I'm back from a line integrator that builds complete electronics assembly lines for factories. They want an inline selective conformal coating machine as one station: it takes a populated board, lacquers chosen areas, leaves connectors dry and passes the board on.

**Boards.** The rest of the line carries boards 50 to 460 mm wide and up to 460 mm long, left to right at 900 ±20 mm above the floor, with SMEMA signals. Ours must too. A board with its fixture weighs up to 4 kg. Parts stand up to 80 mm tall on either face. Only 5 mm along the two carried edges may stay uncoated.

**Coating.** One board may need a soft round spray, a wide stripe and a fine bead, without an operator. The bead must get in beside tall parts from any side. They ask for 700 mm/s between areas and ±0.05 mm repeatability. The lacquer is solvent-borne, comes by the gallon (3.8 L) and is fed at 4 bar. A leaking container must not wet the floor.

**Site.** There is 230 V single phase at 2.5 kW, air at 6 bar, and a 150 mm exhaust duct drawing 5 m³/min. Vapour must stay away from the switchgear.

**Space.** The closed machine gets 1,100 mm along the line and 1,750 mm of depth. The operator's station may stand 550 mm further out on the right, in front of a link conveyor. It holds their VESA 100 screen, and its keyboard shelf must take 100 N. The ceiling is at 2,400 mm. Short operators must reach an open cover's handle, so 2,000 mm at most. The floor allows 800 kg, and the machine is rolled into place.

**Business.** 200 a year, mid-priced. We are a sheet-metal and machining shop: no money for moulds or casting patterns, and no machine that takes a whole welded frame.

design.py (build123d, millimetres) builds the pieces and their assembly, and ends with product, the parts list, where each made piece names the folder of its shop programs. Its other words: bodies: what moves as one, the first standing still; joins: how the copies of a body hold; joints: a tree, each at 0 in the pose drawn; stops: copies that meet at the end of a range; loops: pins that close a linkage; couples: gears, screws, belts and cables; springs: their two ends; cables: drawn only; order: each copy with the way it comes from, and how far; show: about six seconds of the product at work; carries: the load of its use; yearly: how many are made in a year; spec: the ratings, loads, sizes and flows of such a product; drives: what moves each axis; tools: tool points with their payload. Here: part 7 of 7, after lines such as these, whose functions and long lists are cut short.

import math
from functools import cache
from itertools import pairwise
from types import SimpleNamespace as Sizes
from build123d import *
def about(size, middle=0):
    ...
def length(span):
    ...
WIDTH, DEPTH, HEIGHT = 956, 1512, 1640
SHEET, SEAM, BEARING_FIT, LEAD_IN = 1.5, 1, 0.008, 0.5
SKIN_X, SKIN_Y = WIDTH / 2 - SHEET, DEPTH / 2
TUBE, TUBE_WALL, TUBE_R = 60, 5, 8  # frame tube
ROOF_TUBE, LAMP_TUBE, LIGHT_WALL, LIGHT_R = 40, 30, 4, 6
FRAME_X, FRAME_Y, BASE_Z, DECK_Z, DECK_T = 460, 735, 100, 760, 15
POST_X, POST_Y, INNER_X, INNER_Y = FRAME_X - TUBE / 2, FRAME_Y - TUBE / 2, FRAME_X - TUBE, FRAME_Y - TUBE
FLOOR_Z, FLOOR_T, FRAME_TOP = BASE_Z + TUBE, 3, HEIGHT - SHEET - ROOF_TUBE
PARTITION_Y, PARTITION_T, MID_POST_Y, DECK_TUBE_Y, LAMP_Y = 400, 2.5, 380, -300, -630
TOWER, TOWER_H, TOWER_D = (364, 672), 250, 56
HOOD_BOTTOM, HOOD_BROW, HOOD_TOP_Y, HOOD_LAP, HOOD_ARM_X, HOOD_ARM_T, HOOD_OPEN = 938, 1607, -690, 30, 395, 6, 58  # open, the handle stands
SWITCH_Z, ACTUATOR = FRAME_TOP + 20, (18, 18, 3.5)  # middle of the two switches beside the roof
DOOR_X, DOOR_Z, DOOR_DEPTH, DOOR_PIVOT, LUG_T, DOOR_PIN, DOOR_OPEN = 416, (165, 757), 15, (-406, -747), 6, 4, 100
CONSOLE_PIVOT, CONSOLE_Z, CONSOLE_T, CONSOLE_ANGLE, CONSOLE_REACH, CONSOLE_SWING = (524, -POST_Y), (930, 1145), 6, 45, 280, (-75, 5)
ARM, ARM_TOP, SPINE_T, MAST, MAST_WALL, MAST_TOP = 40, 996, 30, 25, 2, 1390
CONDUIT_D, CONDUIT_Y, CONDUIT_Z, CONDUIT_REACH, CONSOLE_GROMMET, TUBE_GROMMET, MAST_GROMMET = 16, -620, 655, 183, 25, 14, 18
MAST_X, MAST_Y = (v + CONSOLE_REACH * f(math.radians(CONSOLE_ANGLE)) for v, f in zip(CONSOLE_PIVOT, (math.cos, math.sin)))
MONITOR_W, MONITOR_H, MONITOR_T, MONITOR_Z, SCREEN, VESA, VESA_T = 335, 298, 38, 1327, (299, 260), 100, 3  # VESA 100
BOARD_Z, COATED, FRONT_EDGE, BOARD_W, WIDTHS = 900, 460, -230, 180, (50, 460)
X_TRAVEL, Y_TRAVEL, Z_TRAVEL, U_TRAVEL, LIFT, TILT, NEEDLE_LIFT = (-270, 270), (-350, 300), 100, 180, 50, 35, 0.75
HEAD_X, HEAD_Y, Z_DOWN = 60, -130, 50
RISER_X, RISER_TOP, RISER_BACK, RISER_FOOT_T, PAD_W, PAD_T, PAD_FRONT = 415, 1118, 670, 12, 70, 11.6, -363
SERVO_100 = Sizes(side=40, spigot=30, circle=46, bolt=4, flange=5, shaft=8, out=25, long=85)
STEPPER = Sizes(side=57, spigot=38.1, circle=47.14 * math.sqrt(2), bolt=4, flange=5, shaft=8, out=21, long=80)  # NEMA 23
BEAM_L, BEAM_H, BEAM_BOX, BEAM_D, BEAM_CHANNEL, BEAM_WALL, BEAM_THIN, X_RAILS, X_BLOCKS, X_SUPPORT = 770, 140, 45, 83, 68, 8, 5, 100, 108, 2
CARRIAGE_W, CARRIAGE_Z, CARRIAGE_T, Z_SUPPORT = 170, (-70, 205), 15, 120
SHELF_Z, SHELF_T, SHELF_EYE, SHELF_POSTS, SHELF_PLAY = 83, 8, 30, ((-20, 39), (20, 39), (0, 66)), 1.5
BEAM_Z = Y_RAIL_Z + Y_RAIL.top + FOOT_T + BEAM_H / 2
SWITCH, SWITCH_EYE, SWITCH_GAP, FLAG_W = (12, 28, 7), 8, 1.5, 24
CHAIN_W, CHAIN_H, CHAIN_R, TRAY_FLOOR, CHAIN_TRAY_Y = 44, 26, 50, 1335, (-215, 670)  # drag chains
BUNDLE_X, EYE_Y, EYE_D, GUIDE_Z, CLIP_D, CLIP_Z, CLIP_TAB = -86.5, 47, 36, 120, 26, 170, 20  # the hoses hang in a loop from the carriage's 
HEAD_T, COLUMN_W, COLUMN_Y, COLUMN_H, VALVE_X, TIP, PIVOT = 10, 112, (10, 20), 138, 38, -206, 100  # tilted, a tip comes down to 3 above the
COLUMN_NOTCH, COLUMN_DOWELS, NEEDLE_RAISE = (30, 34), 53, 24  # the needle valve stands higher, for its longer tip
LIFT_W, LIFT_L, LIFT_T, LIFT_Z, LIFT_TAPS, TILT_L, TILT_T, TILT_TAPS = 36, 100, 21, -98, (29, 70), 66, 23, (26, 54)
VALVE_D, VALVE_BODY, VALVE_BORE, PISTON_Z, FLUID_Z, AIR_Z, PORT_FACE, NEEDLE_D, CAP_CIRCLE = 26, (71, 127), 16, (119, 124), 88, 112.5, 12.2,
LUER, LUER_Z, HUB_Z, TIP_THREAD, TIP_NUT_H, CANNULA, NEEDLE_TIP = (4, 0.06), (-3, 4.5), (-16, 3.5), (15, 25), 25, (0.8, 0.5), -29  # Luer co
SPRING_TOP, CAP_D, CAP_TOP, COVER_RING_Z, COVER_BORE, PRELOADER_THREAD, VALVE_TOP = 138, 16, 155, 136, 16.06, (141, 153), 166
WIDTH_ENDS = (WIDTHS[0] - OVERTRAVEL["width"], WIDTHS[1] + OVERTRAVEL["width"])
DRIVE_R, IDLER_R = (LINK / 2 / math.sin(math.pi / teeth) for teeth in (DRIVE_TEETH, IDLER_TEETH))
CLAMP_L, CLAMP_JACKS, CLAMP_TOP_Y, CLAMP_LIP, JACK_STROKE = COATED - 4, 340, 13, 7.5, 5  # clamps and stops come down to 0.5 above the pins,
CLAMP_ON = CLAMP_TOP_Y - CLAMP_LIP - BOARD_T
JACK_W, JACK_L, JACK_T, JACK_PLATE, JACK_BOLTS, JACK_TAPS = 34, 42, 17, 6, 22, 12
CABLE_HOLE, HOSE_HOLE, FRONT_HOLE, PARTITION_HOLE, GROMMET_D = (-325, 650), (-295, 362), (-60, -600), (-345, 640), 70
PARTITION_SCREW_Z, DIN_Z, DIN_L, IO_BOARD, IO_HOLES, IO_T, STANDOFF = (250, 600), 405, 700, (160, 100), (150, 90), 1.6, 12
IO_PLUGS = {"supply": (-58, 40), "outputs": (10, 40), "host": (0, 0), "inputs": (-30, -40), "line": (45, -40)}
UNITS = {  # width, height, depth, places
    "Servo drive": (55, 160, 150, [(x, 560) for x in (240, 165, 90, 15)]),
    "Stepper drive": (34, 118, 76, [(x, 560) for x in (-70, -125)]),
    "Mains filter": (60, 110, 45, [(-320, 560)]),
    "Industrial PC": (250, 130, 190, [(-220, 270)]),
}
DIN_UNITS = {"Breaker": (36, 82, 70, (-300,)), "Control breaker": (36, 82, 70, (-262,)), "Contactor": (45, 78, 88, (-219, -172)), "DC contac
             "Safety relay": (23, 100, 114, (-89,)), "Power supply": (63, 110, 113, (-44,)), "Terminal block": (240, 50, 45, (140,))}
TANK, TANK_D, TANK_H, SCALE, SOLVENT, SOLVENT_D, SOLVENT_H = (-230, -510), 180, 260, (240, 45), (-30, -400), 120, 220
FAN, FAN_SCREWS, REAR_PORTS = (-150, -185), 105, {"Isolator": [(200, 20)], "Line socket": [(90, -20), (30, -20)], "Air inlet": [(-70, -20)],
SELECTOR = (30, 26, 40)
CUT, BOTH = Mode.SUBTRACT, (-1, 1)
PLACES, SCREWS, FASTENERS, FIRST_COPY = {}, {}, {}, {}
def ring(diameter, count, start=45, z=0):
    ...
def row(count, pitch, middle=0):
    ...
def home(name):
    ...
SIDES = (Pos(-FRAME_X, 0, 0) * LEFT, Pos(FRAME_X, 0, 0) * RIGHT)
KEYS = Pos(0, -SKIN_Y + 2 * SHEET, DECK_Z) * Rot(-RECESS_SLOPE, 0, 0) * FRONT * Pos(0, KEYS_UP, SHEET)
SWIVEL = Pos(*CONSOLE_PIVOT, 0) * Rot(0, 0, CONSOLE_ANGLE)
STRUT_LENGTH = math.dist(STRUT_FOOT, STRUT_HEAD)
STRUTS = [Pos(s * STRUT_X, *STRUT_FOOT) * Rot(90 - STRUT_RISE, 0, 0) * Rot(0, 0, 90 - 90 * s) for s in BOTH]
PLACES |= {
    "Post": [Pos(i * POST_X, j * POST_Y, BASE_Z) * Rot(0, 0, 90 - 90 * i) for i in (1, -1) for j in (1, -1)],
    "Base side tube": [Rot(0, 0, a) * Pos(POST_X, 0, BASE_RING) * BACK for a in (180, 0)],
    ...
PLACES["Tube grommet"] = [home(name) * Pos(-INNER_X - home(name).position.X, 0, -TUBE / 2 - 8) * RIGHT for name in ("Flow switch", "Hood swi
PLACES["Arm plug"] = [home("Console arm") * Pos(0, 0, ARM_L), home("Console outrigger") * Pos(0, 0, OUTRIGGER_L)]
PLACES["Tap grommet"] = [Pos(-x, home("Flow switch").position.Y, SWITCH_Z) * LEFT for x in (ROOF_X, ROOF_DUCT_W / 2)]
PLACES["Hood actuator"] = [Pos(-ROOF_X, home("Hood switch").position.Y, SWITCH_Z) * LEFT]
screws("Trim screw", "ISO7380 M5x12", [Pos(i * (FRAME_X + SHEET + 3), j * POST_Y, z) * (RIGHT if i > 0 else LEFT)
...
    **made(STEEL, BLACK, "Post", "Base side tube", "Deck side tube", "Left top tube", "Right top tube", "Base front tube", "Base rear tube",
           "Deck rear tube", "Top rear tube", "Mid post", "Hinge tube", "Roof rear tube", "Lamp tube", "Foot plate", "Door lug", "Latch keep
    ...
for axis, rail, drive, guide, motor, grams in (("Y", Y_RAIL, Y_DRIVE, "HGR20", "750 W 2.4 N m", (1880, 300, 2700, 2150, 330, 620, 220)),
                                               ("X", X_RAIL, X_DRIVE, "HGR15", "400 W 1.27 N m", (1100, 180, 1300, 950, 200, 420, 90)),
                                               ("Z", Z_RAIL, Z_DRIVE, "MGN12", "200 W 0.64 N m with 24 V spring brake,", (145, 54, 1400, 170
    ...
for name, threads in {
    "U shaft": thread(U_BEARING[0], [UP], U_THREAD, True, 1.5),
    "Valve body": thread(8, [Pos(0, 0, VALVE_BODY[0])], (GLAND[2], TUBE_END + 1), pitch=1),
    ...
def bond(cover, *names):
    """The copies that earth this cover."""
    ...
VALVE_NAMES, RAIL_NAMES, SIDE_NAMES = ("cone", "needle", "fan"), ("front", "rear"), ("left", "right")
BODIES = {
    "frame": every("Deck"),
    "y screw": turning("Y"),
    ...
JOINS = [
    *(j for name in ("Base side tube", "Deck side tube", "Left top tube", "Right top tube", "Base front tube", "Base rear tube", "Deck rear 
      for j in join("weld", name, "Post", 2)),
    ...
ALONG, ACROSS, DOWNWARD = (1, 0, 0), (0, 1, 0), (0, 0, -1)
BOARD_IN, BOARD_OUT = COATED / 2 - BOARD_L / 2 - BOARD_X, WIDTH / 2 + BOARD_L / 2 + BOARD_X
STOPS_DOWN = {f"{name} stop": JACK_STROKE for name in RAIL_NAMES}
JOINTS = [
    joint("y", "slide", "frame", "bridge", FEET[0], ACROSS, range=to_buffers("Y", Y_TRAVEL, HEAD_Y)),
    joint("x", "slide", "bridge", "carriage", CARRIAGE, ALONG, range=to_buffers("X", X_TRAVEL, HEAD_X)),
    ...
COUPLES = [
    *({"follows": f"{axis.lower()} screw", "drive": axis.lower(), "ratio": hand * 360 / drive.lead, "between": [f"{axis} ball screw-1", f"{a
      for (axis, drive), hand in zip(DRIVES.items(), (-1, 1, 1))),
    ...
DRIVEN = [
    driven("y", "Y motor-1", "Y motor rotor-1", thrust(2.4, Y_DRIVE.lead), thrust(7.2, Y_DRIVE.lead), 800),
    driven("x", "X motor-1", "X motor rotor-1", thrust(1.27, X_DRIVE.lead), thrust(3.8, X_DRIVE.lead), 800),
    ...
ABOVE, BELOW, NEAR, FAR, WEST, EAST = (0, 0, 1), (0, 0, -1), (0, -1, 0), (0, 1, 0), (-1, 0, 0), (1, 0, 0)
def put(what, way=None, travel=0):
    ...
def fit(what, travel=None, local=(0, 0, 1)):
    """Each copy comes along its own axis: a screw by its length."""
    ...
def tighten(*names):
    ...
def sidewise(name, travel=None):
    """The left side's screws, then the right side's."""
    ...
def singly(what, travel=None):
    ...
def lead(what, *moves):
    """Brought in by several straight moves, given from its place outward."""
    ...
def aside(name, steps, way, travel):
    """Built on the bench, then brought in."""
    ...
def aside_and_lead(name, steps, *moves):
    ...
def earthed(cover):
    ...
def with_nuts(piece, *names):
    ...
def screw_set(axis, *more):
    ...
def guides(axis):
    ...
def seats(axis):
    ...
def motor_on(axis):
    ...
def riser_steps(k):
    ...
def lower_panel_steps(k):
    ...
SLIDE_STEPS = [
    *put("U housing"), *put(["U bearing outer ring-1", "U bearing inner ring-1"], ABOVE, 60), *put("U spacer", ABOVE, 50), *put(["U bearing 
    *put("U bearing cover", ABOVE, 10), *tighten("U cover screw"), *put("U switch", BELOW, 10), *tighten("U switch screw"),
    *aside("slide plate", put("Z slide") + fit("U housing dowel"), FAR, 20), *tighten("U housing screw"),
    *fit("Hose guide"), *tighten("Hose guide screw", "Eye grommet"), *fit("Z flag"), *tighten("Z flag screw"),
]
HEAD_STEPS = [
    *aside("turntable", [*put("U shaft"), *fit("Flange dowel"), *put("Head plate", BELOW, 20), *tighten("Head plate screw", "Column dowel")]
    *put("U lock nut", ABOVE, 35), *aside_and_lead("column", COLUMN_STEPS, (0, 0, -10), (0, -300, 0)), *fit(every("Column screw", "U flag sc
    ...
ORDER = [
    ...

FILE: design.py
    *aside("duct", [*put("Duct front"), *put("Duct back", FAR, 10), *put("Duct flange-1", BELOW, 10),
                    *put("Duct flange-2", ABOVE, 10), *put("Duct gasket", ABOVE, 10)], ABOVE, 900), *tighten("Duct screw"),
    *aside("left riser", riser_steps(0), WEST, 100), *aside("right riser", riser_steps(1), EAST, 100), *sidewise("Riser screw"), *sidewise("Riser dowel", 30),
    *fit("Rail datum"), *(step for rail in every("Y rail") for step in put(rail, ABOVE, 30)),
    *sidewise("Y rail screw", 35), *(step for k in (2, 1, 4, 3) for step in put(f"Y block-{k}", NEAR, 450)), *put("Y switch", ABOVE, 20), *tighten("Y switch screw"),
    *seats("Y"), *fit("Y buffer"), *aside("Y screw", screw_set("Y", *put("Left bridge foot", BELOW, 20), *tighten("Y housing screw")), ABOVE, 100),
    *aside("right foot", [*put("Right bridge foot"), *fit("Y flag"), *tighten("Y flag screw")], ABOVE, 50), *singly(share(0, 2, "Y block screw"), 50), *singly("Y support screw"), *motor_on("Y"),
    *fit("Beam dowel"),
    *aside("beam", [*put("Bridge beam"), *guides("X"), *seats("X"), *aside("X screw", screw_set("X"), NEAR, 100), *tighten("X support screw"), *put("X switch", ABOVE, 20),
                    *tighten("X switch screw")], ABOVE, 500),
    *singly("Beam screw", 30), *singly(share(1, 2, "Y block screw"), 50), *motor_on("X"), *fit("Y rail cover"), *tighten("Rail cover screw"),
    *aside("carriage", [*put("Carriage"), *fit("X flag"), *tighten("X flag screw"), *put("Head manifold", FAR, 20), *tighten("Manifold screw"), *put("X chain driver", FAR, 20),
                        *fit("X chain end nut", 5), *tighten("X driver screw")], NEAR, 200),
    *tighten("X block screw", "X housing screw", "Z bar dowel"), *put("Z rail bar", NEAR, 50), *tighten("Z bar screw"), *guides("Z"), *fit("Z switch"), *tighten("Z switch screw"), *seats("Z"),
    *aside("Z screw", screw_set("Z"), NEAR, 100), *tighten("Z support screw"), *motor_on("Z"), *aside("slide", SLIDE_STEPS, NEAR, 300), *fit("Z block screw", 18), *fit("Z housing screw", 24),
    *fit("Hose clip"), *tighten("Hose clip screw"), *HEAD_STEPS, *put("Head cover", NEAR, 120), *tighten("Head cover screw"),
    *aside("chain tray", with_nuts("Chain tray", "Y chain nut"), WEST, 80), *lead("Chain tray screw", (0, 0, -30), (90, 0, 0)),
    *aside_and_lead("chain driver", with_nuts("Y chain driver", "Y chain end nut"), (0, 0, 10), (80, 0, 0)), *tighten("Y driver screw"),
    *(step for k, name in enumerate(("Y chain screw", "Y chain end screw", "X chain screw", "X chain end screw"), 1)
      for step in lead(f"Drag chain end-{k}", (0, 0, 10), (100, 0, 0)) + lead(name, (0, 0, 36), (100, 0, 0))),
    *fit("Work lamp"), *fit("UV lamp"), *singly("Lamp screw"), *put(every("Flow switch", "Hood switch"), ABOVE, 20), *tighten("Flow switch screw", "Hood switch screw"),
    *aside("roof", [*put("Roof"), *put("Collar stud", ABOVE, 12), *aside("collar", put("Collar") + put("Collar flange", BELOW, 10), BELOW, 50), *tighten("Collar nut"),
                    *put("Roof duct", BELOW, 50), *fit("Tap grommet", 10), *earthed("Roof-1"), *put(every("Light tower", "Tower lens"), ABOVE, 20), *fit("Tower nut")], ABOVE, 60),
    *tighten("Roof screw"),
    *aside("control strip", [*with_nuts("Control pan", "Button plate nut"), *put(every("Left cheek", "Right cheek"), NEAR, 30), *put("Control fascia", NEAR, 80),
                             *aside("buttons", [*put("Button plate"), *fit("Stop disc"), *fit(every("Stop button", "Start button", "Push button"), 50), *fit("Button nut", 50),
                                                *fit("USB socket", 20, DOWNWARD), *tighten("USB screw")], way_of(KEYS), 60), *tighten("Button plate screw")], NEAR, 80),
    *lead("Control pan screw", (0, 0, 60), (0, 130, 0)), *put(every("Hood bumper", "Door bumper"), NEAR, 10),
    *aside("hood", [*put("Hood front"), *put("Hood arm", FAR, 60), *put("Hood bar", ABOVE, 20), *put("Pane tape", FAR, 20), *put("Hood pane", FAR, 20), *put("Hood handle", NEAR, 20), *tighten("Handle screw"),
                    *aside("hood top", put("Hood top") + put("Hood stud", ABOVE, 12), ABOVE, 50), *tighten("Hood nut", "Hood actuator"),
                    *fit(bond("Hood bar-1", "Earth lug"), 10), *tighten("Hood earth screw"),
                    *(step for k in (0, 1) for step in put(share(k, 2, "Hinge fixed leaf", "Hinge moving leaf"), ABOVE, 20)), *tighten("Moving leaf screw")], ABOVE, 750),
    *fit("Fixed leaf screw", 150),
    *(step for k, side in enumerate(BOTH) for step in lead(share(k, 2, "Gas spring tube", "Gas spring rod", "Gas spring foot stud", "Gas spring head stud"),
                                                           (-60 * side, 0, 0), (0, 0, -130), (0, -80, 0))),
    *fit("Side kick strip", 50, ALONG), *fit("Front kick strip", 50, ALONG), *sidewise("Side kick screw"), *tighten("Front kick screw"),
    *aside("door", [*put("Door"), *put("Stay lug", FAR, 20), *earthed("Door-1"), *put(every("Latch body", "Latch spindle"), NEAR, 50), *tighten("Latch screw")], NEAR, 60),
    *(step for k, side in enumerate(BOTH, 1) for step in lead(f"Door pin-{k}", (0, 0, -90 * side), (40, 0, 0), (0, 100, 0))), *put("Latch cam", FAR, 70), *fit("Cam screw", 70),
    *lead(every("Door stay tube", "Door stay rod", "Door stay foot stud", "Door stay head stud"), (0, 0, 420), (0, 110, 0)),
    *fit("Bay seal"), *({"put": [seal], "in_place": "poured"} for seal in every("Cable seal")),
    *fit("Tunnel liner", 100, ALONG), *tighten("Liner screw"), *(step for k in (0, 1) for step in aside(f"{SIDE_NAMES[k]} lower panel", lower_panel_steps(k), way_of(SIDES[k]), 40)),
    *(step for panel, side in zip(every("Upper panel"), SIDES) for step in aside(panel.lower(), put(panel) + earthed(panel), way_of(side), 40)),
    *fit(every("Front mid panel", "Rear mid panel"), 40), *sidewise("Liner tapping screw"), *fit("Console grommet"),
    *aside("port panel", [*put("Port panel"), *earthed("Port panel-1"), *put(every(*REAR_PORTS), FAR, 30), *fit("Port nut", 30)], FAR, 60),
    *aside("rear lower panel", [*put("Rear lower panel"), *earthed("Rear lower panel-1"), *put("Filter fan", NEAR, 20), *tighten("Fan screw")], FAR, 60),
    *aside("rear upper panel", put("Rear upper panel") + earthed("Rear upper panel-1"), FAR, 40), *tighten("Rear panel screw"),
    *(step for k, (trim, way) in enumerate(zip(every("Corner trim", "Mirrored corner trim"), (EAST, WEST, WEST, EAST)), 1)
      for step in aside(f"trim {k}", put(trim) + put(f"Trim cap-{k}", ABOVE, 10), way, 80)),
    *tighten("Trim screw"), *put("Console spacer", EAST, 15), *fit(every("Trim strip", "Console strip"), 10), *put("Console bracket", EAST, 20),
    *tighten("Console bracket screw", "Console stop screw"),
    *aside("console", [*put("Console arm"), *fit("Console spine", 20, (-1, 0, 0)), *fit("Console outrigger"), *put("Console mast", ABOVE, 20), *put("Monitor plate", NEAR, 20),
                       *put("Tray boss", ABOVE, 20), *lead("Mast grommet", (0, 0, -12), [60 * v for v in way_of(home("Console arm"))]),
                       *tighten("Arm grommet", "Arm plug", "Mast bush"), *put("Tray spreader", NEAR, 80), *put("Keyboard tray", NEAR, 80), *tighten("Tray screw"),
                       *put(every("Monitor", "Monitor screen"), NEAR, 20), *tighten("Monitor screw")], EAST, 80),
    *put("Console washer", NEAR, 40), *fit("Console spring"), *fit("Console pin", 25), *put(every("Keyboard", "Mouse pad"), ABOVE, 20), *put("Mouse", ABOVE, 20), *put("Circuit board", WEST, 450),
]


# ---- Cables and hoses
# Supply rails:
#   230 V 11 A: gland, isolator, 16 A breaker, filter. From the filter two contactors in series feed the four servo drives (Y 4.1 A, X 2.6 A, Z 1.6 A, U 1.1 A,
#     three times as much at their peak), and a 6 A breaker the power supply. The earth core goes to the stud on the partition, and on to the frame.
#     Mid panels, trims, kick strips and the control strip, with no mains behind them, are earthed through their screws.
#   24 V 20 A, from the power supply through the fused terminal strip: PC 2.5 A, I/O board 2 A, each servo drive's control 0.5 A, Z brake 0.3 A (switched by its drive),
#     monitor 0.8 A, lamps 0.7 A, fan 0.2 A, scale, safety relay and contactors 0.9 A; through the DC contactor, two stepper drives 3 A each and all solenoids 0.8 A.
#   Air, 6 bar: inlet, air set, then the conveyor manifold (clamps, stops), the head manifold and three regulators (tanks, cone, fan). The head manifold's
#     stations switch the atomising air (2), valve pilots (3), tilts (2) and lifts (3); without current the valves shut, the lifts rise and the dump valve vents the tanks.
# Each servo has a motor cable (orange; the Z brake's cores lie in it) and an encoder cable (green) to its own drive; each stepper has one to its drive.
# The PC's motion card reads the X, Y and width switches, and the head manifold's node the Z, U and cylinder switches. U's encoder counts whole turns without
# power, so that homing never winds up the hoses. The I/O board reads three buttons, three board sensors and the pressure switch, and drives the tower, lamps
# and conveyor manifold. The stop button, the hood switch and the exhaust's flow switch open the safety relay. The drives brake; after 0.1 s the relay opens
# both safe-torque-off channels of all four, and drops the three contactors. The last button resets it, but only if their mirror contacts have closed.
# The board only sinks the conveyor manifold's coils: their common comes from the DC contactor, not from the board's plug.
EARTH, POWER, ENCODER, SIGNAL, MAINS, AIR_HOSE, LACQUER_HOSE = "#8cb820 rubber", "#e07818 rubber", "#2c9048 rubber", "#70747a rubber", "black rubber", "#2c78d8 plastic", "#c82820 plastic"
LOW_VOLTS, SAFETY = "#c82820 rubber", "#e0c020 rubber"


def cable(d, finish, *runs):
    """Each run is a body and the corners of a way along it; the corners are rounded, and the cable hangs free from run to run."""
    through = []
    for body, *corners in runs:
        points = [Vector(corner) for corner in corners]
        legs = [b - a for a, b in pairwise(points)]
        marks = [(points[0], legs[0])]
        for k, (corner, a, b) in enumerate(zip(points[1:], legs, legs[1:]), 1):
            cut = min(4 * d * math.tan(math.radians(a.get_angle(b)) / 2), a.length * (0.95 if k == 1 else 0.49), b.length * (0.95 if k == len(legs) - 1 else 0.49))
            marks += [(corner - a.normalized() * cut, a), (corner + b.normalized() * cut, b)] if cut > 0.5 else []
        through += [[body, [round(v, 1) for v in at], [round(v, 3) for v in way.normalized()]] for at, way in (*marks, (points[-1], legs[-1]))]
    return {"d": d, "finish": finish, "through": through}


def beside(shift, *corners):
    """A bundle's way, moved over to one lane; shift is square to the first leg."""
    points, shift = [Vector(corner) for corner in corners], Vector(shift)
    ways, lane = [(b - a).normalized() for a, b in pairwise(points)], [points[0] + shift]
    for corner, a, b in zip(points[1:], ways, ways[1:]):
        mitred = shift - a * (shift.dot(a + b) / a.dot(a + b))
        lane.append(corner + mitred)
        shift = mitred - b * mitred.dot(b)
    return [*lane, points[-1] + shift]


def on(place, *corners):
    return [(place * Pos(*corner)).position for corner in corners]


def socket(copy, level, aside=0):
    """A terminal of a unit on the partition; all face the rear."""
    name = copy.rpartition("-")[0]
    _, h, depth, _ = (UNITS | DIN_UNITS)[name]
    return on(place_of(copy), (aside, level * h / 3.5, depth) if name in UNITS else (aside, level * h * 3 / 8, 0.7 * depth))[0]


def io_plug(name, aside=0):
    return on(IO, (IO_PLUGS[name][0] + aside, IO_PLUGS[name][1], IO_T + 5))[0]


def port_end(copy, aside=0):
    return on(place_of(copy), (0, aside, -24))[0]


def jumper(d, finish, start, end, y=585):
    """From terminal to terminal behind the partition, in a plane at y."""
    square = min(abs(start.X - end.X), abs(start.Z - end.Z)) > 8 * d
    return cable(d, finish, ["frame", start, (start.X, y, start.Z), *square * [(end.X, y, start.Z)], (end.X, y, end.Z), end])


def rising(start, u, v):
    """From a terminal up through the deck's rear hole, in lane u, v."""
    x, y = CABLE_HOLE[0] + u, CABLE_HOLE[1] + v
    return [start, (start.X, y, start.Z), (x, y, start.Z)]


def forward(start, u, v):
    """From a terminal through the partition, in lane u, v."""
    x = PARTITION_HOLE[0] + u
    return [start, (start.X, 615 + u / 2, start.Z), (x, 615 + u / 2, start.Z), (x, 615 + u / 2, PARTITION_HOLE[1] + v)]


def to_front(start, u, v, z):
    """On from the partition, and up through the deck's front hole to the height z."""
    (x, high), (front_x, front_y) = PARTITION_HOLE, FRONT_HOLE
    lane = beside((u, 0, v), (x, PARTITION_Y, high), (x, front_y, high), (front_x, front_y, high), (front_x, front_y, DECK_Z))
    return [*forward(start, u, v), *lane[1:-1], (lane[-1].X, lane[-1].Y, z)]


def hose_way(start, v, high=600):
    """From the front compartment up through the hose hole, to the upper lane of the drag chains."""
    x, y = HOSE_HOLE[0] + v, CABLE_HOLE[1] + v
    return [start, (start.X, start.Y, high + v), (start.X, -300, high + v), (x, -200, high + v), (x, HOSE_HOLE[1], high + v), (x, HOSE_HOLE[1], 800), (-255, y, 800), (CABLE_HOLE[0] + LAYER, y, 880)]


LAYER, CHAIN_MID = 4.2, CHAIN_H / 2 + 0.8

LOOPS = [(end + length(travel) / 2 + 130) / 2 for end, travel in ((Y_CHAIN_END, Y_TRAVEL), (X_CHAIN_END, X_TRAVEL))]  # where each chain starts to bend


def drag_chains():
    return [cable(CHAIN_H, "black plastic", [fixed, *on(chain, (30, y, CHAIN_H / 2), (loop, y, CHAIN_H / 2))],
                  [moving, *on(chain, (loop, y, CHAIN_RISE + CHAIN_H / 2), (end + 30, y, CHAIN_RISE + CHAIN_H / 2))])
            for chain, fixed, moving, end, loop in zip((Y_CHAIN, X_CHAIN), ("frame", "bridge"), ("bridge", "carriage"), (Y_CHAIN_END, X_CHAIN_END), LOOPS) for y in about(CHAIN_W - CHAIN_H)]


def chained(feed, u, v, last):
    """The runs along the Y drag chain and, unless it stays on the bridge, the X drag chain; last is the run that ends it."""
    low, high = CHAIN_MID, CHAIN_RISE + CHAIN_MID
    (x, y, z), hole = Y_CHAIN.position, CABLE_HOLE
    up = beside((u, v, 0), (*hole, DECK_Z), (*hole, z + low), (x, hole[1], z + low), *on(Y_CHAIN, (LOOPS[0], 0, low)))
    turn, top, beam = y - Y_CHAIN_END + 55, z + high, X_CHAIN.position
    over = beside((-v, 0, -u), *on(Y_CHAIN, (LOOPS[0], 0, high)), (x, turn, top), (x + 75, turn, top), (x + 125, turn, beam.Z + low), (x + 190, turn, beam.Z + low),
                  (x + 290, beam.Y, beam.Z + low), *on(X_CHAIN, (LOOPS[1], 0, low)))
    if last[0] == "bridge":
        return [["frame", *feed, *up[1:]], ["bridge", *over[:4], *last[1:]]]
    back = beside((0, v, u), *on(X_CHAIN, (LOOPS[1], 0, high), (X_CHAIN_END - 62, 0, high)), on(X_CHAIN, (X_CHAIN_END - 62, -50, high))[0])
    return [["frame", *feed, *up[1:]], ["bridge", *over], ["carriage", *back[:2], *last[1:]]]


def motor_plug(name, motor, encoder, out):
    """The last corners to a motor's power or encoder socket."""
    z = -(0.9 if encoder else 0.62) * motor.long
    return on(home(name), (0, motor.side / 2 + 9 + out, z), (0, motor.side / 2 + 9, z))


def side_of(copy, side, out, along=-2):
    """The last corners to a flat switch."""
    return on(place_of(copy), (side * (SWITCH[0] / 2 + out), along, 2), (side * SWITCH[0] / 2, along, 2))


def linked(name, body, side, out):
    return [cable(4, SIGNAL, [body, *side_of(f"{name}-{k}", side, out, 6)[::-1], *side_of(f"{name}-{k + 1}", side, out)]) for k in (1, 2)]


def servo_cables(encoder):
    d, finish, level, k = (6, ENCODER, 1, 1) if encoder else (7, POWER, 0, 0)
    y_plug, x_plug, z_plug = (motor_plug(f"{axis} motor", DRIVES[axis].motor, encoder, 32) for axis in "YXZ")
    u_plug, beam, carriage = motor_plug("U motor", SERVO_100, encoder, 22 + 10 * k), BRIDGE.position, CARRIAGE.position
    y_feed, outside, lanes = rising(socket("Servo drive-1", level), 16, 9 * k), -RISER_X - 38, (-16.2, -9.4) if not encoder else (-3, 3.2)
    x, y = y_feed[-1][:2]
    z_x, u_x, lane_y = (carriage.X - 62 - lanes[1], carriage.X - 62 - (9.6 + 6.4 * k), carriage.Y + 34 + 8 * k)
    high = X_CHAIN.position.Z + CHAIN_RISE + CHAIN_MID - LAYER
    feeds = [rising(socket(f"Servo drive-{n}", level), -LAYER, v) for n, v in ((2, lanes[0]), (3, lanes[1]), (4, 9.6 + 6.4 * k))]
    return [
        cable(d, finish, ["frame", *y_feed, (x, y, 900 + 9 * k), (x, 500, 900 + 9 * k), (outside, 500 + 9 * k, 900 + 9 * k), (outside, 500 + 9 * k, 1080 + 9 * k),
                          (outside, -330, 1080 + 9 * k), (outside - 12, y_plug[0].Y, 1080 + 9 * k), (outside - 12, y_plug[0].Y, y_plug[0].Z), *y_plug]),
        cable(d, finish, *chained(feeds[0], -LAYER, lanes[0], ["bridge", (-200, beam.Y + 8, beam.Z + 55 - 9 * k), (x_plug[0].X, beam.Y + 8, beam.Z + 55 - 9 * k),
                                                              (x_plug[0].X, beam.Y - 25, x_plug[0].Z + 5), *x_plug])),
        cable(d, finish, *chained(feeds[1], -LAYER, lanes[1], ["carriage", (z_x, z_plug[0].Y, high), (z_x, z_plug[0].Y, z_plug[0].Z), *z_plug])),
        cable(6, finish, *chained(feeds[2], -LAYER, 9.6 + 6.4 * k, ["carriage", (u_x, lane_y, high), (u_x, lane_y, high + 72 + 8 * k), (u_plug[0].X + 8 * k, lane_y, high + 72 + 8 * k),
                                                                    (u_plug[0].X + 8 * k, lane_y - 45, high + 72 + 8 * k)]),
              ["slide", u_plug[0] + Vector(0, 0, 55), *u_plug]),
    ]


LANES = [Vector(), *(place.position for d, count, start in ((8.4, 6, 0), (14.6, 6, 30), (16.8, 6, 0)) for place in ring(d, count, start)), Vector(-11, 0).rotate(Axis.Z, 30)]


def hose_loop(k):
    """Down through the carriage's clip and round the loop that hangs for Z; k is the lane in the bundle."""
    clip = -CARRIAGE_T - SHEET - CLIP_D / 2
    return beside((LANES[k].X, 0, LANES[k].Y), *on(CARRIAGE, (BUNDLE_X, 22, 232), (BUNDLE_X, clip, 232), (BUNDLE_X, clip, 50)))


def head_hose(k, lead_in, *last):
    """On up through the eye, over in an arch and down the hollow shaft; the bundle twists for U along the 400 from the eye to the head."""
    lane = beside((LANES[k].X, -LANES[k].Y, 0), *on(U_AXIS, (BUNDLE_X, EYE_Y, 90), (BUNDLE_X, EYE_Y, 215), (0.7 * BUNDLE_X, 0.7 * EYE_Y, 245), (0.3 * BUNDLE_X, 0.3 * EYE_Y, 245),
                                                    (0, 0, 215), (0, 0, SHELF_Z)))
    (body, *corners), *rest = last
    below = [Vector(lane[-1].X, lane[-1].Y, z) for z in (HEAD.position.Z, corners[0].Z)]
    return [["carriage", *lead_in, *hose_loop(k)], ["slide", *lane], [body, *below, *corners], *rest]


def under_plate(*corners):
    return ["head", *on(HEAD, *corners)]


HOSE_BEND = 14


def slack_loop(x, y, end, sag=LIFT / 2):
    """Slack for a lift and its tilt: the hose falls at x, y to below its moving end, and turns toward it. To the rear it goes through the column's notch."""
    *notch, top = on(HEAD, *(y > COLUMN_Y[1]) * [(math.copysign(9, x), 28, -22)], (x, y, -22))
    goal = end[1] - Vector(0, 0, sag)
    low = Vector(top.X, top.Y, goal.Z)
    return ["head", *notch, top, low, low + (goal - low).normalized() * HOSE_BEND], end


def manifold_port(station, second=0):
    x, y, z = 4 * station - 18, 12.5 * station - 58 + 4.5 * second, 68 + 4.5 * second
    return on(home("Head manifold"), (x, y, 50), (x, y, z), (x, -90, z))


def valve_end(k, copy, turn, out=HOSE_BEND):
    """The hose bends so far before its elbow, and comes from the side, so many degrees off the port's axis."""
    return [f"{VALVE_NAMES[k]} valve", *on(place_of(copy) * Pos(0, 13, 8) * Rot(0, turn, 0), (0, out, HOSE_BEND), (0, out, 0), (0, 0, 0))]


def head_cables():
    high, (x, y, _), manifold = X_CHAIN.position.Z + CHAIN_RISE + CHAIN_MID + LAYER, CARRIAGE.position, home("Head manifold")
    outlets = on(home("Selector valve"), *((dx, 0, SELECTOR[2]) for dx in row(3, 9)))
    lacquer = slack_loop(6, -90, valve_end(0, "Valve elbow-1", 180, 19)), slack_loop(-46, -74, valve_end(1, "Valve elbow-3", 0)), slack_loop(70, 32, valve_end(2, "Valve elbow-5", 0))
    found = []
    for n, (outlet, v) in enumerate(zip(outlets, row(3, 4.2, 13.2))):
        first, *rest = head_hose(n, [(x - 62 - v, y + 55, high)], *lacquer[n])
        found.append(cable(4, LACQUER_HOSE, *chained(hose_way(outlet, v), LAYER, v, first), *rest))
    for n, v in enumerate(row(2, 4.2, 2.7)):
        last = ["carriage", (x - 62 - v, y + 40, high), *on(manifold, (38, 12.5 * n - 56, 26), (20, 12.5 * n - 56, 26))]
        found.append(cable(4, AIR_HOSE, *chained(hose_way(on(PLACES["Regulator"][n + 1], (0, 35, 18))[0], v), LAYER, v, last)))

    def tilt_end(n, j):
        side, fitting = BOTH[n], TABLES[n] * Pos(BOTH[n] * LIFT_W / 2, 18 - 12 * j, 9)
        return slack_loop(side * 50, 64 - 22 * j, [f"{VALVE_NAMES[n]} table", *on(fitting, (side * HOSE_BEND, 7 - 7 * j, -HOSE_BEND), (side * HOSE_BEND, 0, 0), (0, 0, 0))])

    def lift_end(n, j):
        side, y, z = (-1, 1, -1)[n], (4, 4, 27)[n], (-16, -16, -30)[n]
        wall, port = (VALVE_X * (n < 2) + LIFT_W / 2) * side, LIFT_Z + NEEDLE_RAISE * (n == 1) + 28 - 8 * j
        return [under_plate((side * 10, y, z), (wall + side * (13 + 5 * j), y, z), (wall + side * (13 + 5 * j), y, port), (wall, y, port))]

    # The cone valve's two air hoses hang straight down between the front lifts.
    atomising = (under_plate((-6, -18, -172)), valve_end(0, "Air cap elbow-1", 135, 35)), slack_loop(-68, 34, valve_end(2, "Air cap elbow-2", 120, 35))
    pilots = ((under_plate((2, -13, -102)), valve_end(0, "Valve elbow-2", 45)), slack_loop(-6, -90, valve_end(1, "Valve elbow-4", -135), LIFT),
              slack_loop(-74, 22, valve_end(2, "Valve elbow-6", 45, 19)))
    ends = [*((manifold_port(n), *runs) for n, runs in enumerate((*atomising, *pilots))),
            *((manifold_port(5 + n, j), *tilt_end(n, j)) for n in (0, 1) for j in (0, 1)), *((manifold_port(7 + n, j), *lift_end(n, j)) for n in range(3) for j in (0, 1))]
    found += [cable(4, AIR_HOSE, *head_hose(3 + k, *end)) for k, end in enumerate(ends)]
    node = on(manifold, (22, -40, 8), (0, 70, 8))
    signal = [on(manifold, (22, along, 8), (34, along, 8), (34, -90, 8)) for along in (-62, -52)]
    u_switch = side_of("U switch-1", -1, 40)
    found += [
        cable(4, SIGNAL, *head_hose(18, signal[0], *lift_end(0, 2))),
        cable(4, SIGNAL, ["carriage", *signal[1], *hose_loop(19)], ["slide", u_switch[0] + Vector(-70, -20, 0), u_switch[0] + Vector(-30, 0, 0), *u_switch]),
        cable(6, AIR_HOSE, *chained(hose_way(on(home("Air set"), (10, 44, 25))[0], -4.6), LAYER, -4.6, ["carriage", (x - 57, y + 48, high), on(manifold, (20, -50, 40))[0]])),
        cable(7, SIGNAL, *chained(rising(socket("Terminal block-1", 1, 105), LAYER, -11.3), LAYER, -11.3, ["carriage", (x - 51, node[0].Y + 4, high), node[0]])),
        cable(4, SIGNAL, *chained(rising(socket("Industrial PC-1", 1, 30), LAYER, -17), LAYER, -17,
                                  ["bridge", (side_of("X switch-1", 1, 14)[0].X, BRIDGE.position.Y - 20, BEAM_Z + BEAM_H / 2 + 4), *side_of("X switch-1", 1, 14)])),
        cable(4, SIGNAL, ["carriage", node[1], node[1] + Vector(26, 0, 0), node[1] + Vector(26, -30, 0), *on(home("Z switch"), (0, 30, 24), (0, 30, 2), (0, 14, 2))]),
    ]
    return found + linked("X switch", "bridge", 1, 14) + linked("Y switch", "frame", 1, 14) + linked("Z switch", "carriage", -1, 10)


def roof_cables():
    def aloft(start, v, z):
        feed = rising(start, -16, v)
        return [*feed, (*feed[-1][:2], 900), (-345 - v, 700, 960), (-345 - v, 700, z - 60), (-360 - v / 2, 640, z)]

    def switch_end(name):
        x, y, z = home(name).position
        return [(-362, y + 40, z - 78), (-362, y, z - TUBE / 2 - 8), (x, y, z - TUBE / 2 - 8), (x, y, z)]

    tower, lamps = rising(io_plug("outputs", -16), 16, -12), [on(home(name), (s * 200, 0, 16), (s * 167, 0, 16)) for name, s in (("UV lamp", -1), ("Work lamp", -1))]
    return [
        cable(5, SIGNAL, ["frame", *tower, (*tower[-1][:2], 800), (-260, 705, 800), (TOWER[0], 705, 800), (TOWER[0], 705, 1460), (TOWER[0], 664, 1520), (TOWER[0], 664, 1596),
                          (*TOWER, HEIGHT - 20), (*TOWER, HEIGHT + 100)]),
        cable(4, SIGNAL, ["frame", *aloft(socket("Safety relay-1", 1, 9), -9, 1520), *switch_end("Flow switch")]),
        cable(4, SIGNAL, ["frame", *aloft(socket("Safety relay-1", 1, 5), -3, 1520), *switch_end("Hood switch")]),
        cable(5, AIR_HOSE, ["frame", *on(home("Flow switch"), (12, 0, SWITCH_Z - FRAME_TOP)), *on(place_of("Tap grommet-2"), (0, 0, -10))]),
        cable(4, MAINS, ["frame", *aloft(io_plug("outputs", -8), 3, 1514), (-362, -560, 1506), (-385, -650, 1504), (-POST_X, -650, lamps[0][1].Z), lamps[0][1]]),
        cable(4, MAINS, ["frame", *aloft(io_plug("outputs"), 9, 1508), (-365, -570, 1508), (-396, -590, 1518), (-396, LAMP_Y, lamps[1][1].Z), lamps[1][1]]),
    ]


def deck_cables():
    def behind(copy, deep):
        return on(place_of(copy), (0, 0, -deep - 40), (0, 0, -deep))

    def run(d, finish, start, u, v, z, *corners):
        way = to_front(start, u, v, z)
        return cable(d, finish, ["frame", *way, (corners[0][0], way[-1][1], z), *corners])

    def jack_end(place, side):
        return on(place, *((side * (JACK_W / 2 + out), -JACK_PLATE - JACK_STROKE - 20, JACK_T / 2) for out in (24, 0)))

    def air(k):
        x, y, z = on(home("Conveyor manifold"), (28, 12.5 * k - 12.5, 30))[0]
        lane = (FRONT_HOLE[0] + 22, FRONT_HOLE[1] + 6 * k - 6)
        return [(x, y, z), (x + 22 + 6 * k, y, z), (x + 22 + 6 * k, lane[1], 620), (lane[0], lane[1], 620), (*lane, 785), (10 + 6 * k, -440, 785)]

    def width_loop(k, end):
        """Under the rear rail in a flat loop, which rolls half as far as the rail moves; then along the rail's back."""
        *_, (lane, _, low) = feed = air(k)
        x, y, z = end[0] + Vector(0, 20, -42 - 6 * k)
        bend, leg = y - 20 - (BOARD_W - WIDTH_ENDS[0]) / 2, lane - 100
        return [["frame", *feed, (lane, loop_y, low), (-lane, loop_y, low), (-lane, bend, low)], ["rear rail", (leg, bend, low), (leg, y, low), (leg, y, z), (x, y, z), *end]]

    stop, start, usb = behind("Stop button-1", 46), behind("Start button-1", 40), behind("USB socket-1", 22)
    steppers = [on(place, *((0, STEPPER.side / 2 + 9 + out, -0.62 * STEPPER.long) for out in (30, 0))) for place in STEPPERS]
    sensors, y_switch = [on(place, (0, -34, 2), (0, -14, 2)) for place in PLACES["Board sensor"]], side_of("Y switch-1", 1, 14)
    clamps, stops = ([jack_end(place, side) for place, side in zip(places, sides)] for places, sides in ((CLAMP_CYLINDERS, (1, -1, 1, -1)), (STOPS, HANDS)))
    width_switch, loop_y = side_of("Width switch-1", 1, 16), RAILS[1].position.Y + 130
    *buttons, reset = every("Start button", "Push button")
    return [
        *(run(6, MAINS, socket(f"Stepper drive-{k + 1}", 1), -14 + 7 * k, 7, plug[0].Z, *([tuple(corner) for corner in plug])) for k, plug in enumerate(steppers)),
        run(5, SAFETY, socket("Safety relay-1", 1, -5), -14, 0, stop[0].Z, *map(tuple, stop)),
        run(5, SIGNAL, io_plug("inputs", 8), -7, 0, start[0].Z, *map(tuple, start)),
        run(4, MAINS, socket("Industrial PC-1", 1, 15), -14, -7, usb[0].Z, *map(tuple, usb)),
        *(cable(4, SIGNAL, ["frame", *on(place_of(a), (6, 0, -40), (6, 0, -58)), *on(place_of(b), (-6, 0, -58), (-6, 0, -40))]) for a, b in pairwise(buttons)),
        cable(4, SAFETY, ["frame", *on(place_of(reset), (0, 6, -40), (0, 6, -68)), *on(place_of("Stop button-1"), (0, 6, -69), (0, 6, -46))]),
        *(run(4, SIGNAL, io_plug("inputs", 2 - 6 * k), 4.5 * k, 0, 778, (x, -450, 778), (x, -450, 880), (x, -272, end[0].Z), *map(tuple, end))
          for k, end in enumerate(sensors) for x in [max(end[0].X, -370)]),
        run(4, SIGNAL, socket("Industrial PC-1", 1, 42), 14, 0, 772, (y_switch[0].X, -420, 800), (452, -400, 1075), (y_switch[0].X, y_switch[0].Y, 1085), *map(tuple, y_switch)),
        run(4, SIGNAL, socket("Industrial PC-1", 1, 49), 0, 7, 790, (360, -440, 790), (360, -275, 790), (width_switch[0].X, -275, 790), (width_switch[0].X, -200, 766), *map(tuple, width_switch)),
        cable(4, SIGNAL, ["frame", *side_of("Width switch-1", 1, 16, 6)[::-1], *side_of("Width switch-2", 1, 16)]),
        cable(4, AIR_HOSE, ["frame", *air(0), (10, -300, 800), (clamps[1][0].X - 30, clamps[1][0].Y - 8, clamps[1][0].Z - 20), *clamps[1]]),
        cable(4, AIR_HOSE, ["frame", *air(1), (215, -430, 785), (215, -340, stops[0][0].Z), (stops[0][0].X, -310, stops[0][0].Z), *stops[0]]),
        *(cable(4, AIR_HOSE, *width_loop(k, end)) for k, end in ((2, clamps[2]), (3, stops[1]))),
        *(cable(4, AIR_HOSE, [body, *(corner - Vector(0, 0, 8) for corner in a[::-1] + b)]) for body, a, b in (("frame", *clamps[:2]), ("rear rail", *clamps[2:]))),
    ]

def supply_cables():
    def under(start, u, v, y, *corners):
        way = forward(start, u, v)
        return ["frame", *way, (way[-1][0], y, way[-1][2]), *corners]

    def air(name, *corners, copy=1):
        return on(PLACES[name][copy - 1], *corners)

    strip, drives = [socket("Terminal block-1", -1, x) for x in row(10, 22)], [f"Servo drive-{k}" for k in (1, 2, 3, 4)] + every("Stepper drive")
    gland, inlet, high = on(home("Mains gland"), (0, 0, 24))[0], port_end("Air inlet-1"), PARTITION_HOLE[1]
    feed, coils = air("Air set", (-130, 22, 25), (-80, 22, 25)), air("Conveyor manifold", (0, 60, 8), (18, 35, 8))
    alarm, scale = air("Air set", (66, 70, 25), (66, 44, 25)), air("Scale", (0, 160, 20), (0, 120, 20))
    dump, common = air("Dump valve", (0, 12, 65), (0, 12, 40)), air("Conveyor manifold", (-10, 70, 8), (-10, 35, 8))
    tanks = [*air("Lacquer tank", (-TANK_D / 4, 0, TANK_H + 24)), *air("Solvent tank", (-SOLVENT_D / 4, 0, SOLVENT_H + 24))]
    flush, selector = air("Solvent tank", (SOLVENT_D / 4, 0, SOLVENT_H + 24))[0], air("Selector valve", (75, 0, 26), (SELECTOR[0] / 2, 0, 26))
    entry, mast = on(SWIVEL, (CONDUIT_REACH, -ARM / 2 + LIGHT_WALL, ARM_TOP - ARM / 2), (CONDUIT_REACH, -66, ARM_TOP - ARM / 2)), Vector(MAST_X, MAST_Y)
    return [
        jumper(9, MAINS, gland, port_end("Isolator-1", -5), 680), jumper(4, EARTH, gland, on(home("Earth lug"), (0, -14, 1))[0], 640),
        jumper(7, MAINS, port_end("Isolator-1", 5), socket("Breaker-1", 1), 620), jumper(7, MAINS, socket("Breaker-1", -1), socket("Mains filter-1", -1), 520),
        jumper(7, MAINS, socket("Mains filter-1", 1), socket("Contactor-1", 1, -10), 530),
        jumper(7, MAINS, socket("Contactor-1", -1, -10), socket("Contactor-2", 1, -10), 515), jumper(6, MAINS, socket("Mains filter-1", 0), socket("Control breaker-1", 1), 505),
        jumper(6, MAINS, socket("Control breaker-1", -1), socket("Power supply-1", -1, -15), 545), jumper(7, MAINS, socket("Power supply-1", 1), socket("Terminal block-1", 1, -100), 560),
        *(jumper(6, MAINS, socket("Contactor-2", -1, 9 * k - 14), socket(drive, -1, -5), 578 + 7 * k) for k, drive in enumerate(drives[:4])),
        *(jumper(5, SIGNAL, socket("Industrial PC-1", 0, 12 * k - 30), socket(drive, -1, 4), 612 + 6 * k) for k, drive in enumerate(drives)),
        *(jumper(4, LOW_VOLTS, strip[k], end, 570 + 6 * k + 40 * (end.Y > 580)) for k, end in enumerate([
            socket("Stepper drive-1", 0), socket("Stepper drive-2", 0), socket("Safety relay-1", -1, -5), socket("Industrial PC-1", -1), io_plug("supply"), on(home("Filter fan"), (0, 0, -38))[0]])),
        *(jumper(4, LOW_VOLTS, socket("Terminal block-1", 1, 60 - 22 * k), socket(drive, 0, 8), 572 + 5 * k) for k, drive in enumerate(drives[:4])),  # control supply, and Z's brake
        *(jumper(4, SAFETY, socket("Safety relay-1", 1, 2 * k - 9), socket(drive, 1, -7), 596 + 5 * k) for k, drive in enumerate(drives[:4])),  # safe torque off
        *(jumper(4, SAFETY, socket("Safety relay-1", -1, 3 * k + 1), socket(contactor, 1, 12), 535 + 5 * k) for k, contactor in enumerate(every("Contactor", "DC contactor"))),  # coil and mirror contact
        jumper(5, LOW_VOLTS, strip[6], socket("DC contactor-1", 1, -10), 562), jumper(5, LOW_VOLTS, socket("DC contactor-1", -1), strip[7], 555),  # the switched ways of the strip
        jumper(5, SIGNAL, socket("Industrial PC-1", -1, 30), strip[9], 650),
        jumper(7, SIGNAL, socket("Industrial PC-1", 1, -15), io_plug("host"), 630), *(jumper(5, SIGNAL, io_plug("line", 10 * k - 15), port_end(f"Line socket-{k}"), 660 + 8 * k) for k in (1, 2)),
        cable(10, AIR_HOSE, under(inlet, 8, 14, feed[0].Y, (feed[0].X, feed[0].Y, high + 14), *feed)),
        cable(5, SIGNAL, under(io_plug("outputs", 8), 0, -8, -500, (coils[0].X, -500, high - 8), (coils[0].X + 75, -510, 560), (coils[0].X + 75, -545, coils[0].Z), *coils)),
        cable(4, SIGNAL, under(io_plug("inputs", -22), 6, -8, -575, (262, -575, high - 8), (262, -575, alarm[0].Z + 20), *alarm)),
        cable(4, SIGNAL, under(socket("Industrial PC-1", 1), -7, -8, scale[0].Y, (PARTITION_HOLE[0] - 7, scale[0].Y, 230), *scale)),
        cable(7, MAINS, under(socket("Industrial PC-1", 1, -30), 14, -8, -480, (300, -480, high - 8), (360, CONDUIT_Y, CONDUIT_Z), (SKIN_X - 40, CONDUIT_Y, CONDUIT_Z))),
        cable(6, AIR_HOSE, ["frame", *air("Air set", (80, 22, 25)), *air("Conveyor manifold", (-28, 22, 25))]),
        *(cable(6, AIR_HOSE, ["frame", *air("Air set", (x, 44, 25), (x, 85, 25)), *air("Regulator", (0, -75, 18), (0, -35, 18), copy=k)]) for k, x in enumerate((-40, 30, 45), 1)),
        cable(6, AIR_HOSE, ["frame", *air("Regulator", (-22.5, 0, 18), (-45, 0, 18)), *air("Dump valve", (-10, 19, 18))]),
        *(cable(6, AIR_HOSE, ["frame", *out, (out[1].X, out[1].Y, 560 - 50 * k), (tank.X, tank.Y, 560 - 50 * k), tank])
          for k, tank in enumerate(tanks) for out in [air("Dump valve", (-15, 8 * k, 9), (-45 + 10 * k, 8 * k, 9))]),
        cable(4, LOW_VOLTS, under(strip[8], 0, -15, -585, (dump[0].X, -585, high - 15), *dump)),
        cable(4, LOW_VOLTS, under(strip[8], 6, -15, -490, (390, -490, high - 15), (390, -490, common[0].Z), (390, common[0].Y, common[0].Z), *common)),  # the coils' switched common
        cable(4, "#e8e8e4 plastic", ["frame", flush, (flush.X, flush.Y, selector[0].Z), *selector]),
        cable(CONDUIT_D, "#f2f3f4 plastic", ["frame", (SKIN_X - 40, CONDUIT_Y, CONDUIT_Z), (SKIN_X + 10, CONDUIT_Y, CONDUIT_Z)],
              ["console", (610, CONDUIT_Y, 692), (660, CONDUIT_Y, 716), (entry[1].X + 2, CONDUIT_Y, 790), entry[1], entry[0]]),
        cable(6, MAINS, ["console", entry[0], *on(SWIVEL, (CONDUIT_REACH + 8, 0, ARM_TOP - ARM / 2 - 6)), mast + Vector(0, 0, ARM_TOP - ARM / 2 - 6), mast + Vector(0, 0, MAST_TOP + 28),
                         mast + Vector(0, -MAST / 2 - VESA_T, MAST_TOP + 28)]),
    ]


def earth_wires():
    def tail(place):
        return on(place, (0, -14, 1), (0, -34, 10))

    ways = {"Partition-1": [(368, 450, 400), (368, 640, 200)], "Port panel-1": [(310, 725, 250)], "Left lower panel-1": [(-380, 640, 190)], "Right lower panel-1": [(380, 640, 190)],
            "Upper panel-1": [(-470, -275, 1110), (-470, -250, 1480)], "Upper panel-2": [(470, 275, 1110), (470, 250, 1480)], "Rear upper panel-1": [(380, 744, 1420)],
            "Roof-1": [(385, 380, 1600)]}
    hinged = {"Door-1": ("door", (-296, -747, 660), (-300, -664, 600)), "Hood bar-1": ("hood", (368, -168, 1590), (368, -140, 1570))}  # each with a slack loop
    wires = [cable(4, EARTH, ["frame", *tail(lug), *ways.get(cover, ()), *tail(post)[::-1]]) for cover, (lug, post) in BONDS.items() if cover not in hinged]
    wires += [cable(4, EARTH, [body, *tail(BONDS[cover][0]), leaves], ["frame", arrives, *tail(BONDS[cover][1])[::-1]]) for cover, (body, leaves, arrives) in hinged.items()]
    lids = [on(home(name), (0, -d / 2, high), (0, -d / 2, high + 60)) for name, d, high in (("Lacquer tank", TANK_D, TANK_H), ("Solvent tank", SOLVENT_D, SOLVENT_H))]
    static = on(BONDS["Door-1"][1], (0, -14, 70), (0, -14, 1))  # against static in the tanks
    return [*wires, cable(3, EARTH, ["frame", *lids[0], *static]), cable(3, EARTH, ["frame", *lids[1], (-100, -600, 530), *lids[0][::-1]])]


CABLES = [*drag_chains(), *supply_cables(), *earth_wires(), *servo_cables(False), *servo_cables(True), *head_cables(), *roof_cables(), *deck_cables()]
CHAIN_TURN = math.degrees(BOARD_IN / DRIVE_R)
product = {
    "name": "Inline selective conformal coating machine, three valves, four axes",
    "yearly": 200,
    "pieces": PIECES,
    "bodies": BODIES,
    "joins": JOINS,
    "joints": JOINTS,
    "couples": COUPLES,
    "stops": [{"joint": "hood", "at": HOOD_OPEN, "between": ["Gas spring rod-1", "Gas spring tube-1"]},
              {"joint": "door", "at": DOOR_OPEN, "between": ["Door stay rod-1", "Door stay tube-1"]},
              *({"joint": "console", "at": end, "between": ["Console spine-1", every("Console stop screw")[0]]} for end in CONSOLE_SWING)],
    "loops": [*({"between": [f"{name} strut tube", "hood"], "at": point(STRUTS[k], 0, 0, STRUT_LENGTH), "axis": ALONG} for k, name in enumerate(SIDE_NAMES)),
              {"between": ["stay tube", "door"], "at": point(home("Door stay head stud")), "axis": ABOVE}],
    "springs": [{"copy": f"Valve spring-{k + 1}", "from": [f"{name} stem", point(VALVES[k], 0, 0, PISTON_Z[1])], "to": [f"{name} valve", point(VALVES[k], 0, 0, SPRING_TOP)]}
                for k, name in enumerate(VALVE_NAMES)],
    "cables": CABLES,
    "drives": DRIVEN,
    "tools": [{"on": "Luer nozzle-1", "at": point(VALVES[1], 0, 0, NEEDLE_TIP), "payload_kg": 0.25}, {"on": "Head column-1", "at": point(HEAD, 0, 0, TIP + PIVOT), "payload_kg": 4}],
    "order": ORDER,
    "show": [
        {"move": {"hood": HOOD_OPEN, **STOPS_DOWN, "z": Z_DOWN, "x": -200, "y": 150}, "seconds": 0.7},
        {"move": {"board": -BOARD_IN, "conveyor": CHAIN_TURN}, "seconds": 0.6},
        {"move": {"front clamp": CLAMP_ON, "rear clamp": CLAMP_ON, "cone lift": LIFT, "x": -20, "y": 0, "z": -17}, "seconds": 0.6, "light": True},
        {"move": {"cone stem": NEEDLE_LIFT, "x": 160}, "seconds": 0.6},
        {"move": {"y": 40}, "seconds": 0.2},
        {"move": {"x": -20}, "seconds": 0.6},
        {"move": {"cone stem": 0, "cone lift": 0, "needle lift": LIFT, "x": 70, "y": 15, "z": -5}, "seconds": 0.4},
        {"move": {"needle tilt": TILT, "z": -48}, "seconds": 0.4},
        {"move": {"needle stem": NEEDLE_LIFT, "u": U_TRAVEL}, "seconds": 0.9},
        {"move": {"needle stem": 0, "needle tilt": 0, "z": -5}, "seconds": 0.3},
        {"move": {"needle lift": 0, "fan lift": LIFT, "x": 140, "y": 50, "z": -10}, "seconds": 0.3},
        {"move": {"fan stem": NEEDLE_LIFT, "x": -50}, "seconds": 0.6},
        {"move": {"fan stem": 0, "fan lift": 0, "front clamp": 0, "rear clamp": 0, "front stop": 0, "rear stop": 0, "x": 0, "y": 0, "z": 0, "u": 0}, "seconds": 0.6},
    ],
    "carries": [{"on": ["Keyboard tray-1"], "newtons": 100}],
    "spec": {"grams": 700000, "size": [None, None, HEIGHT + TOWER_H], "volts": 230, "watts": 2500, "mates": [["Monitor plate-1", "VESA 100"]],
             "flows": [{"of": "lacquer", "bar": 4, "in": point(VALVES[1], -5, 0, FLUID_Z), "out": point(VALVES[1], 0, 0, NEEDLE_TIP + 1), "open": {"needle stem": NEEDLE_LIFT},
                        "shut": {"needle stem": 0}, "bore": 0.4}]},
}
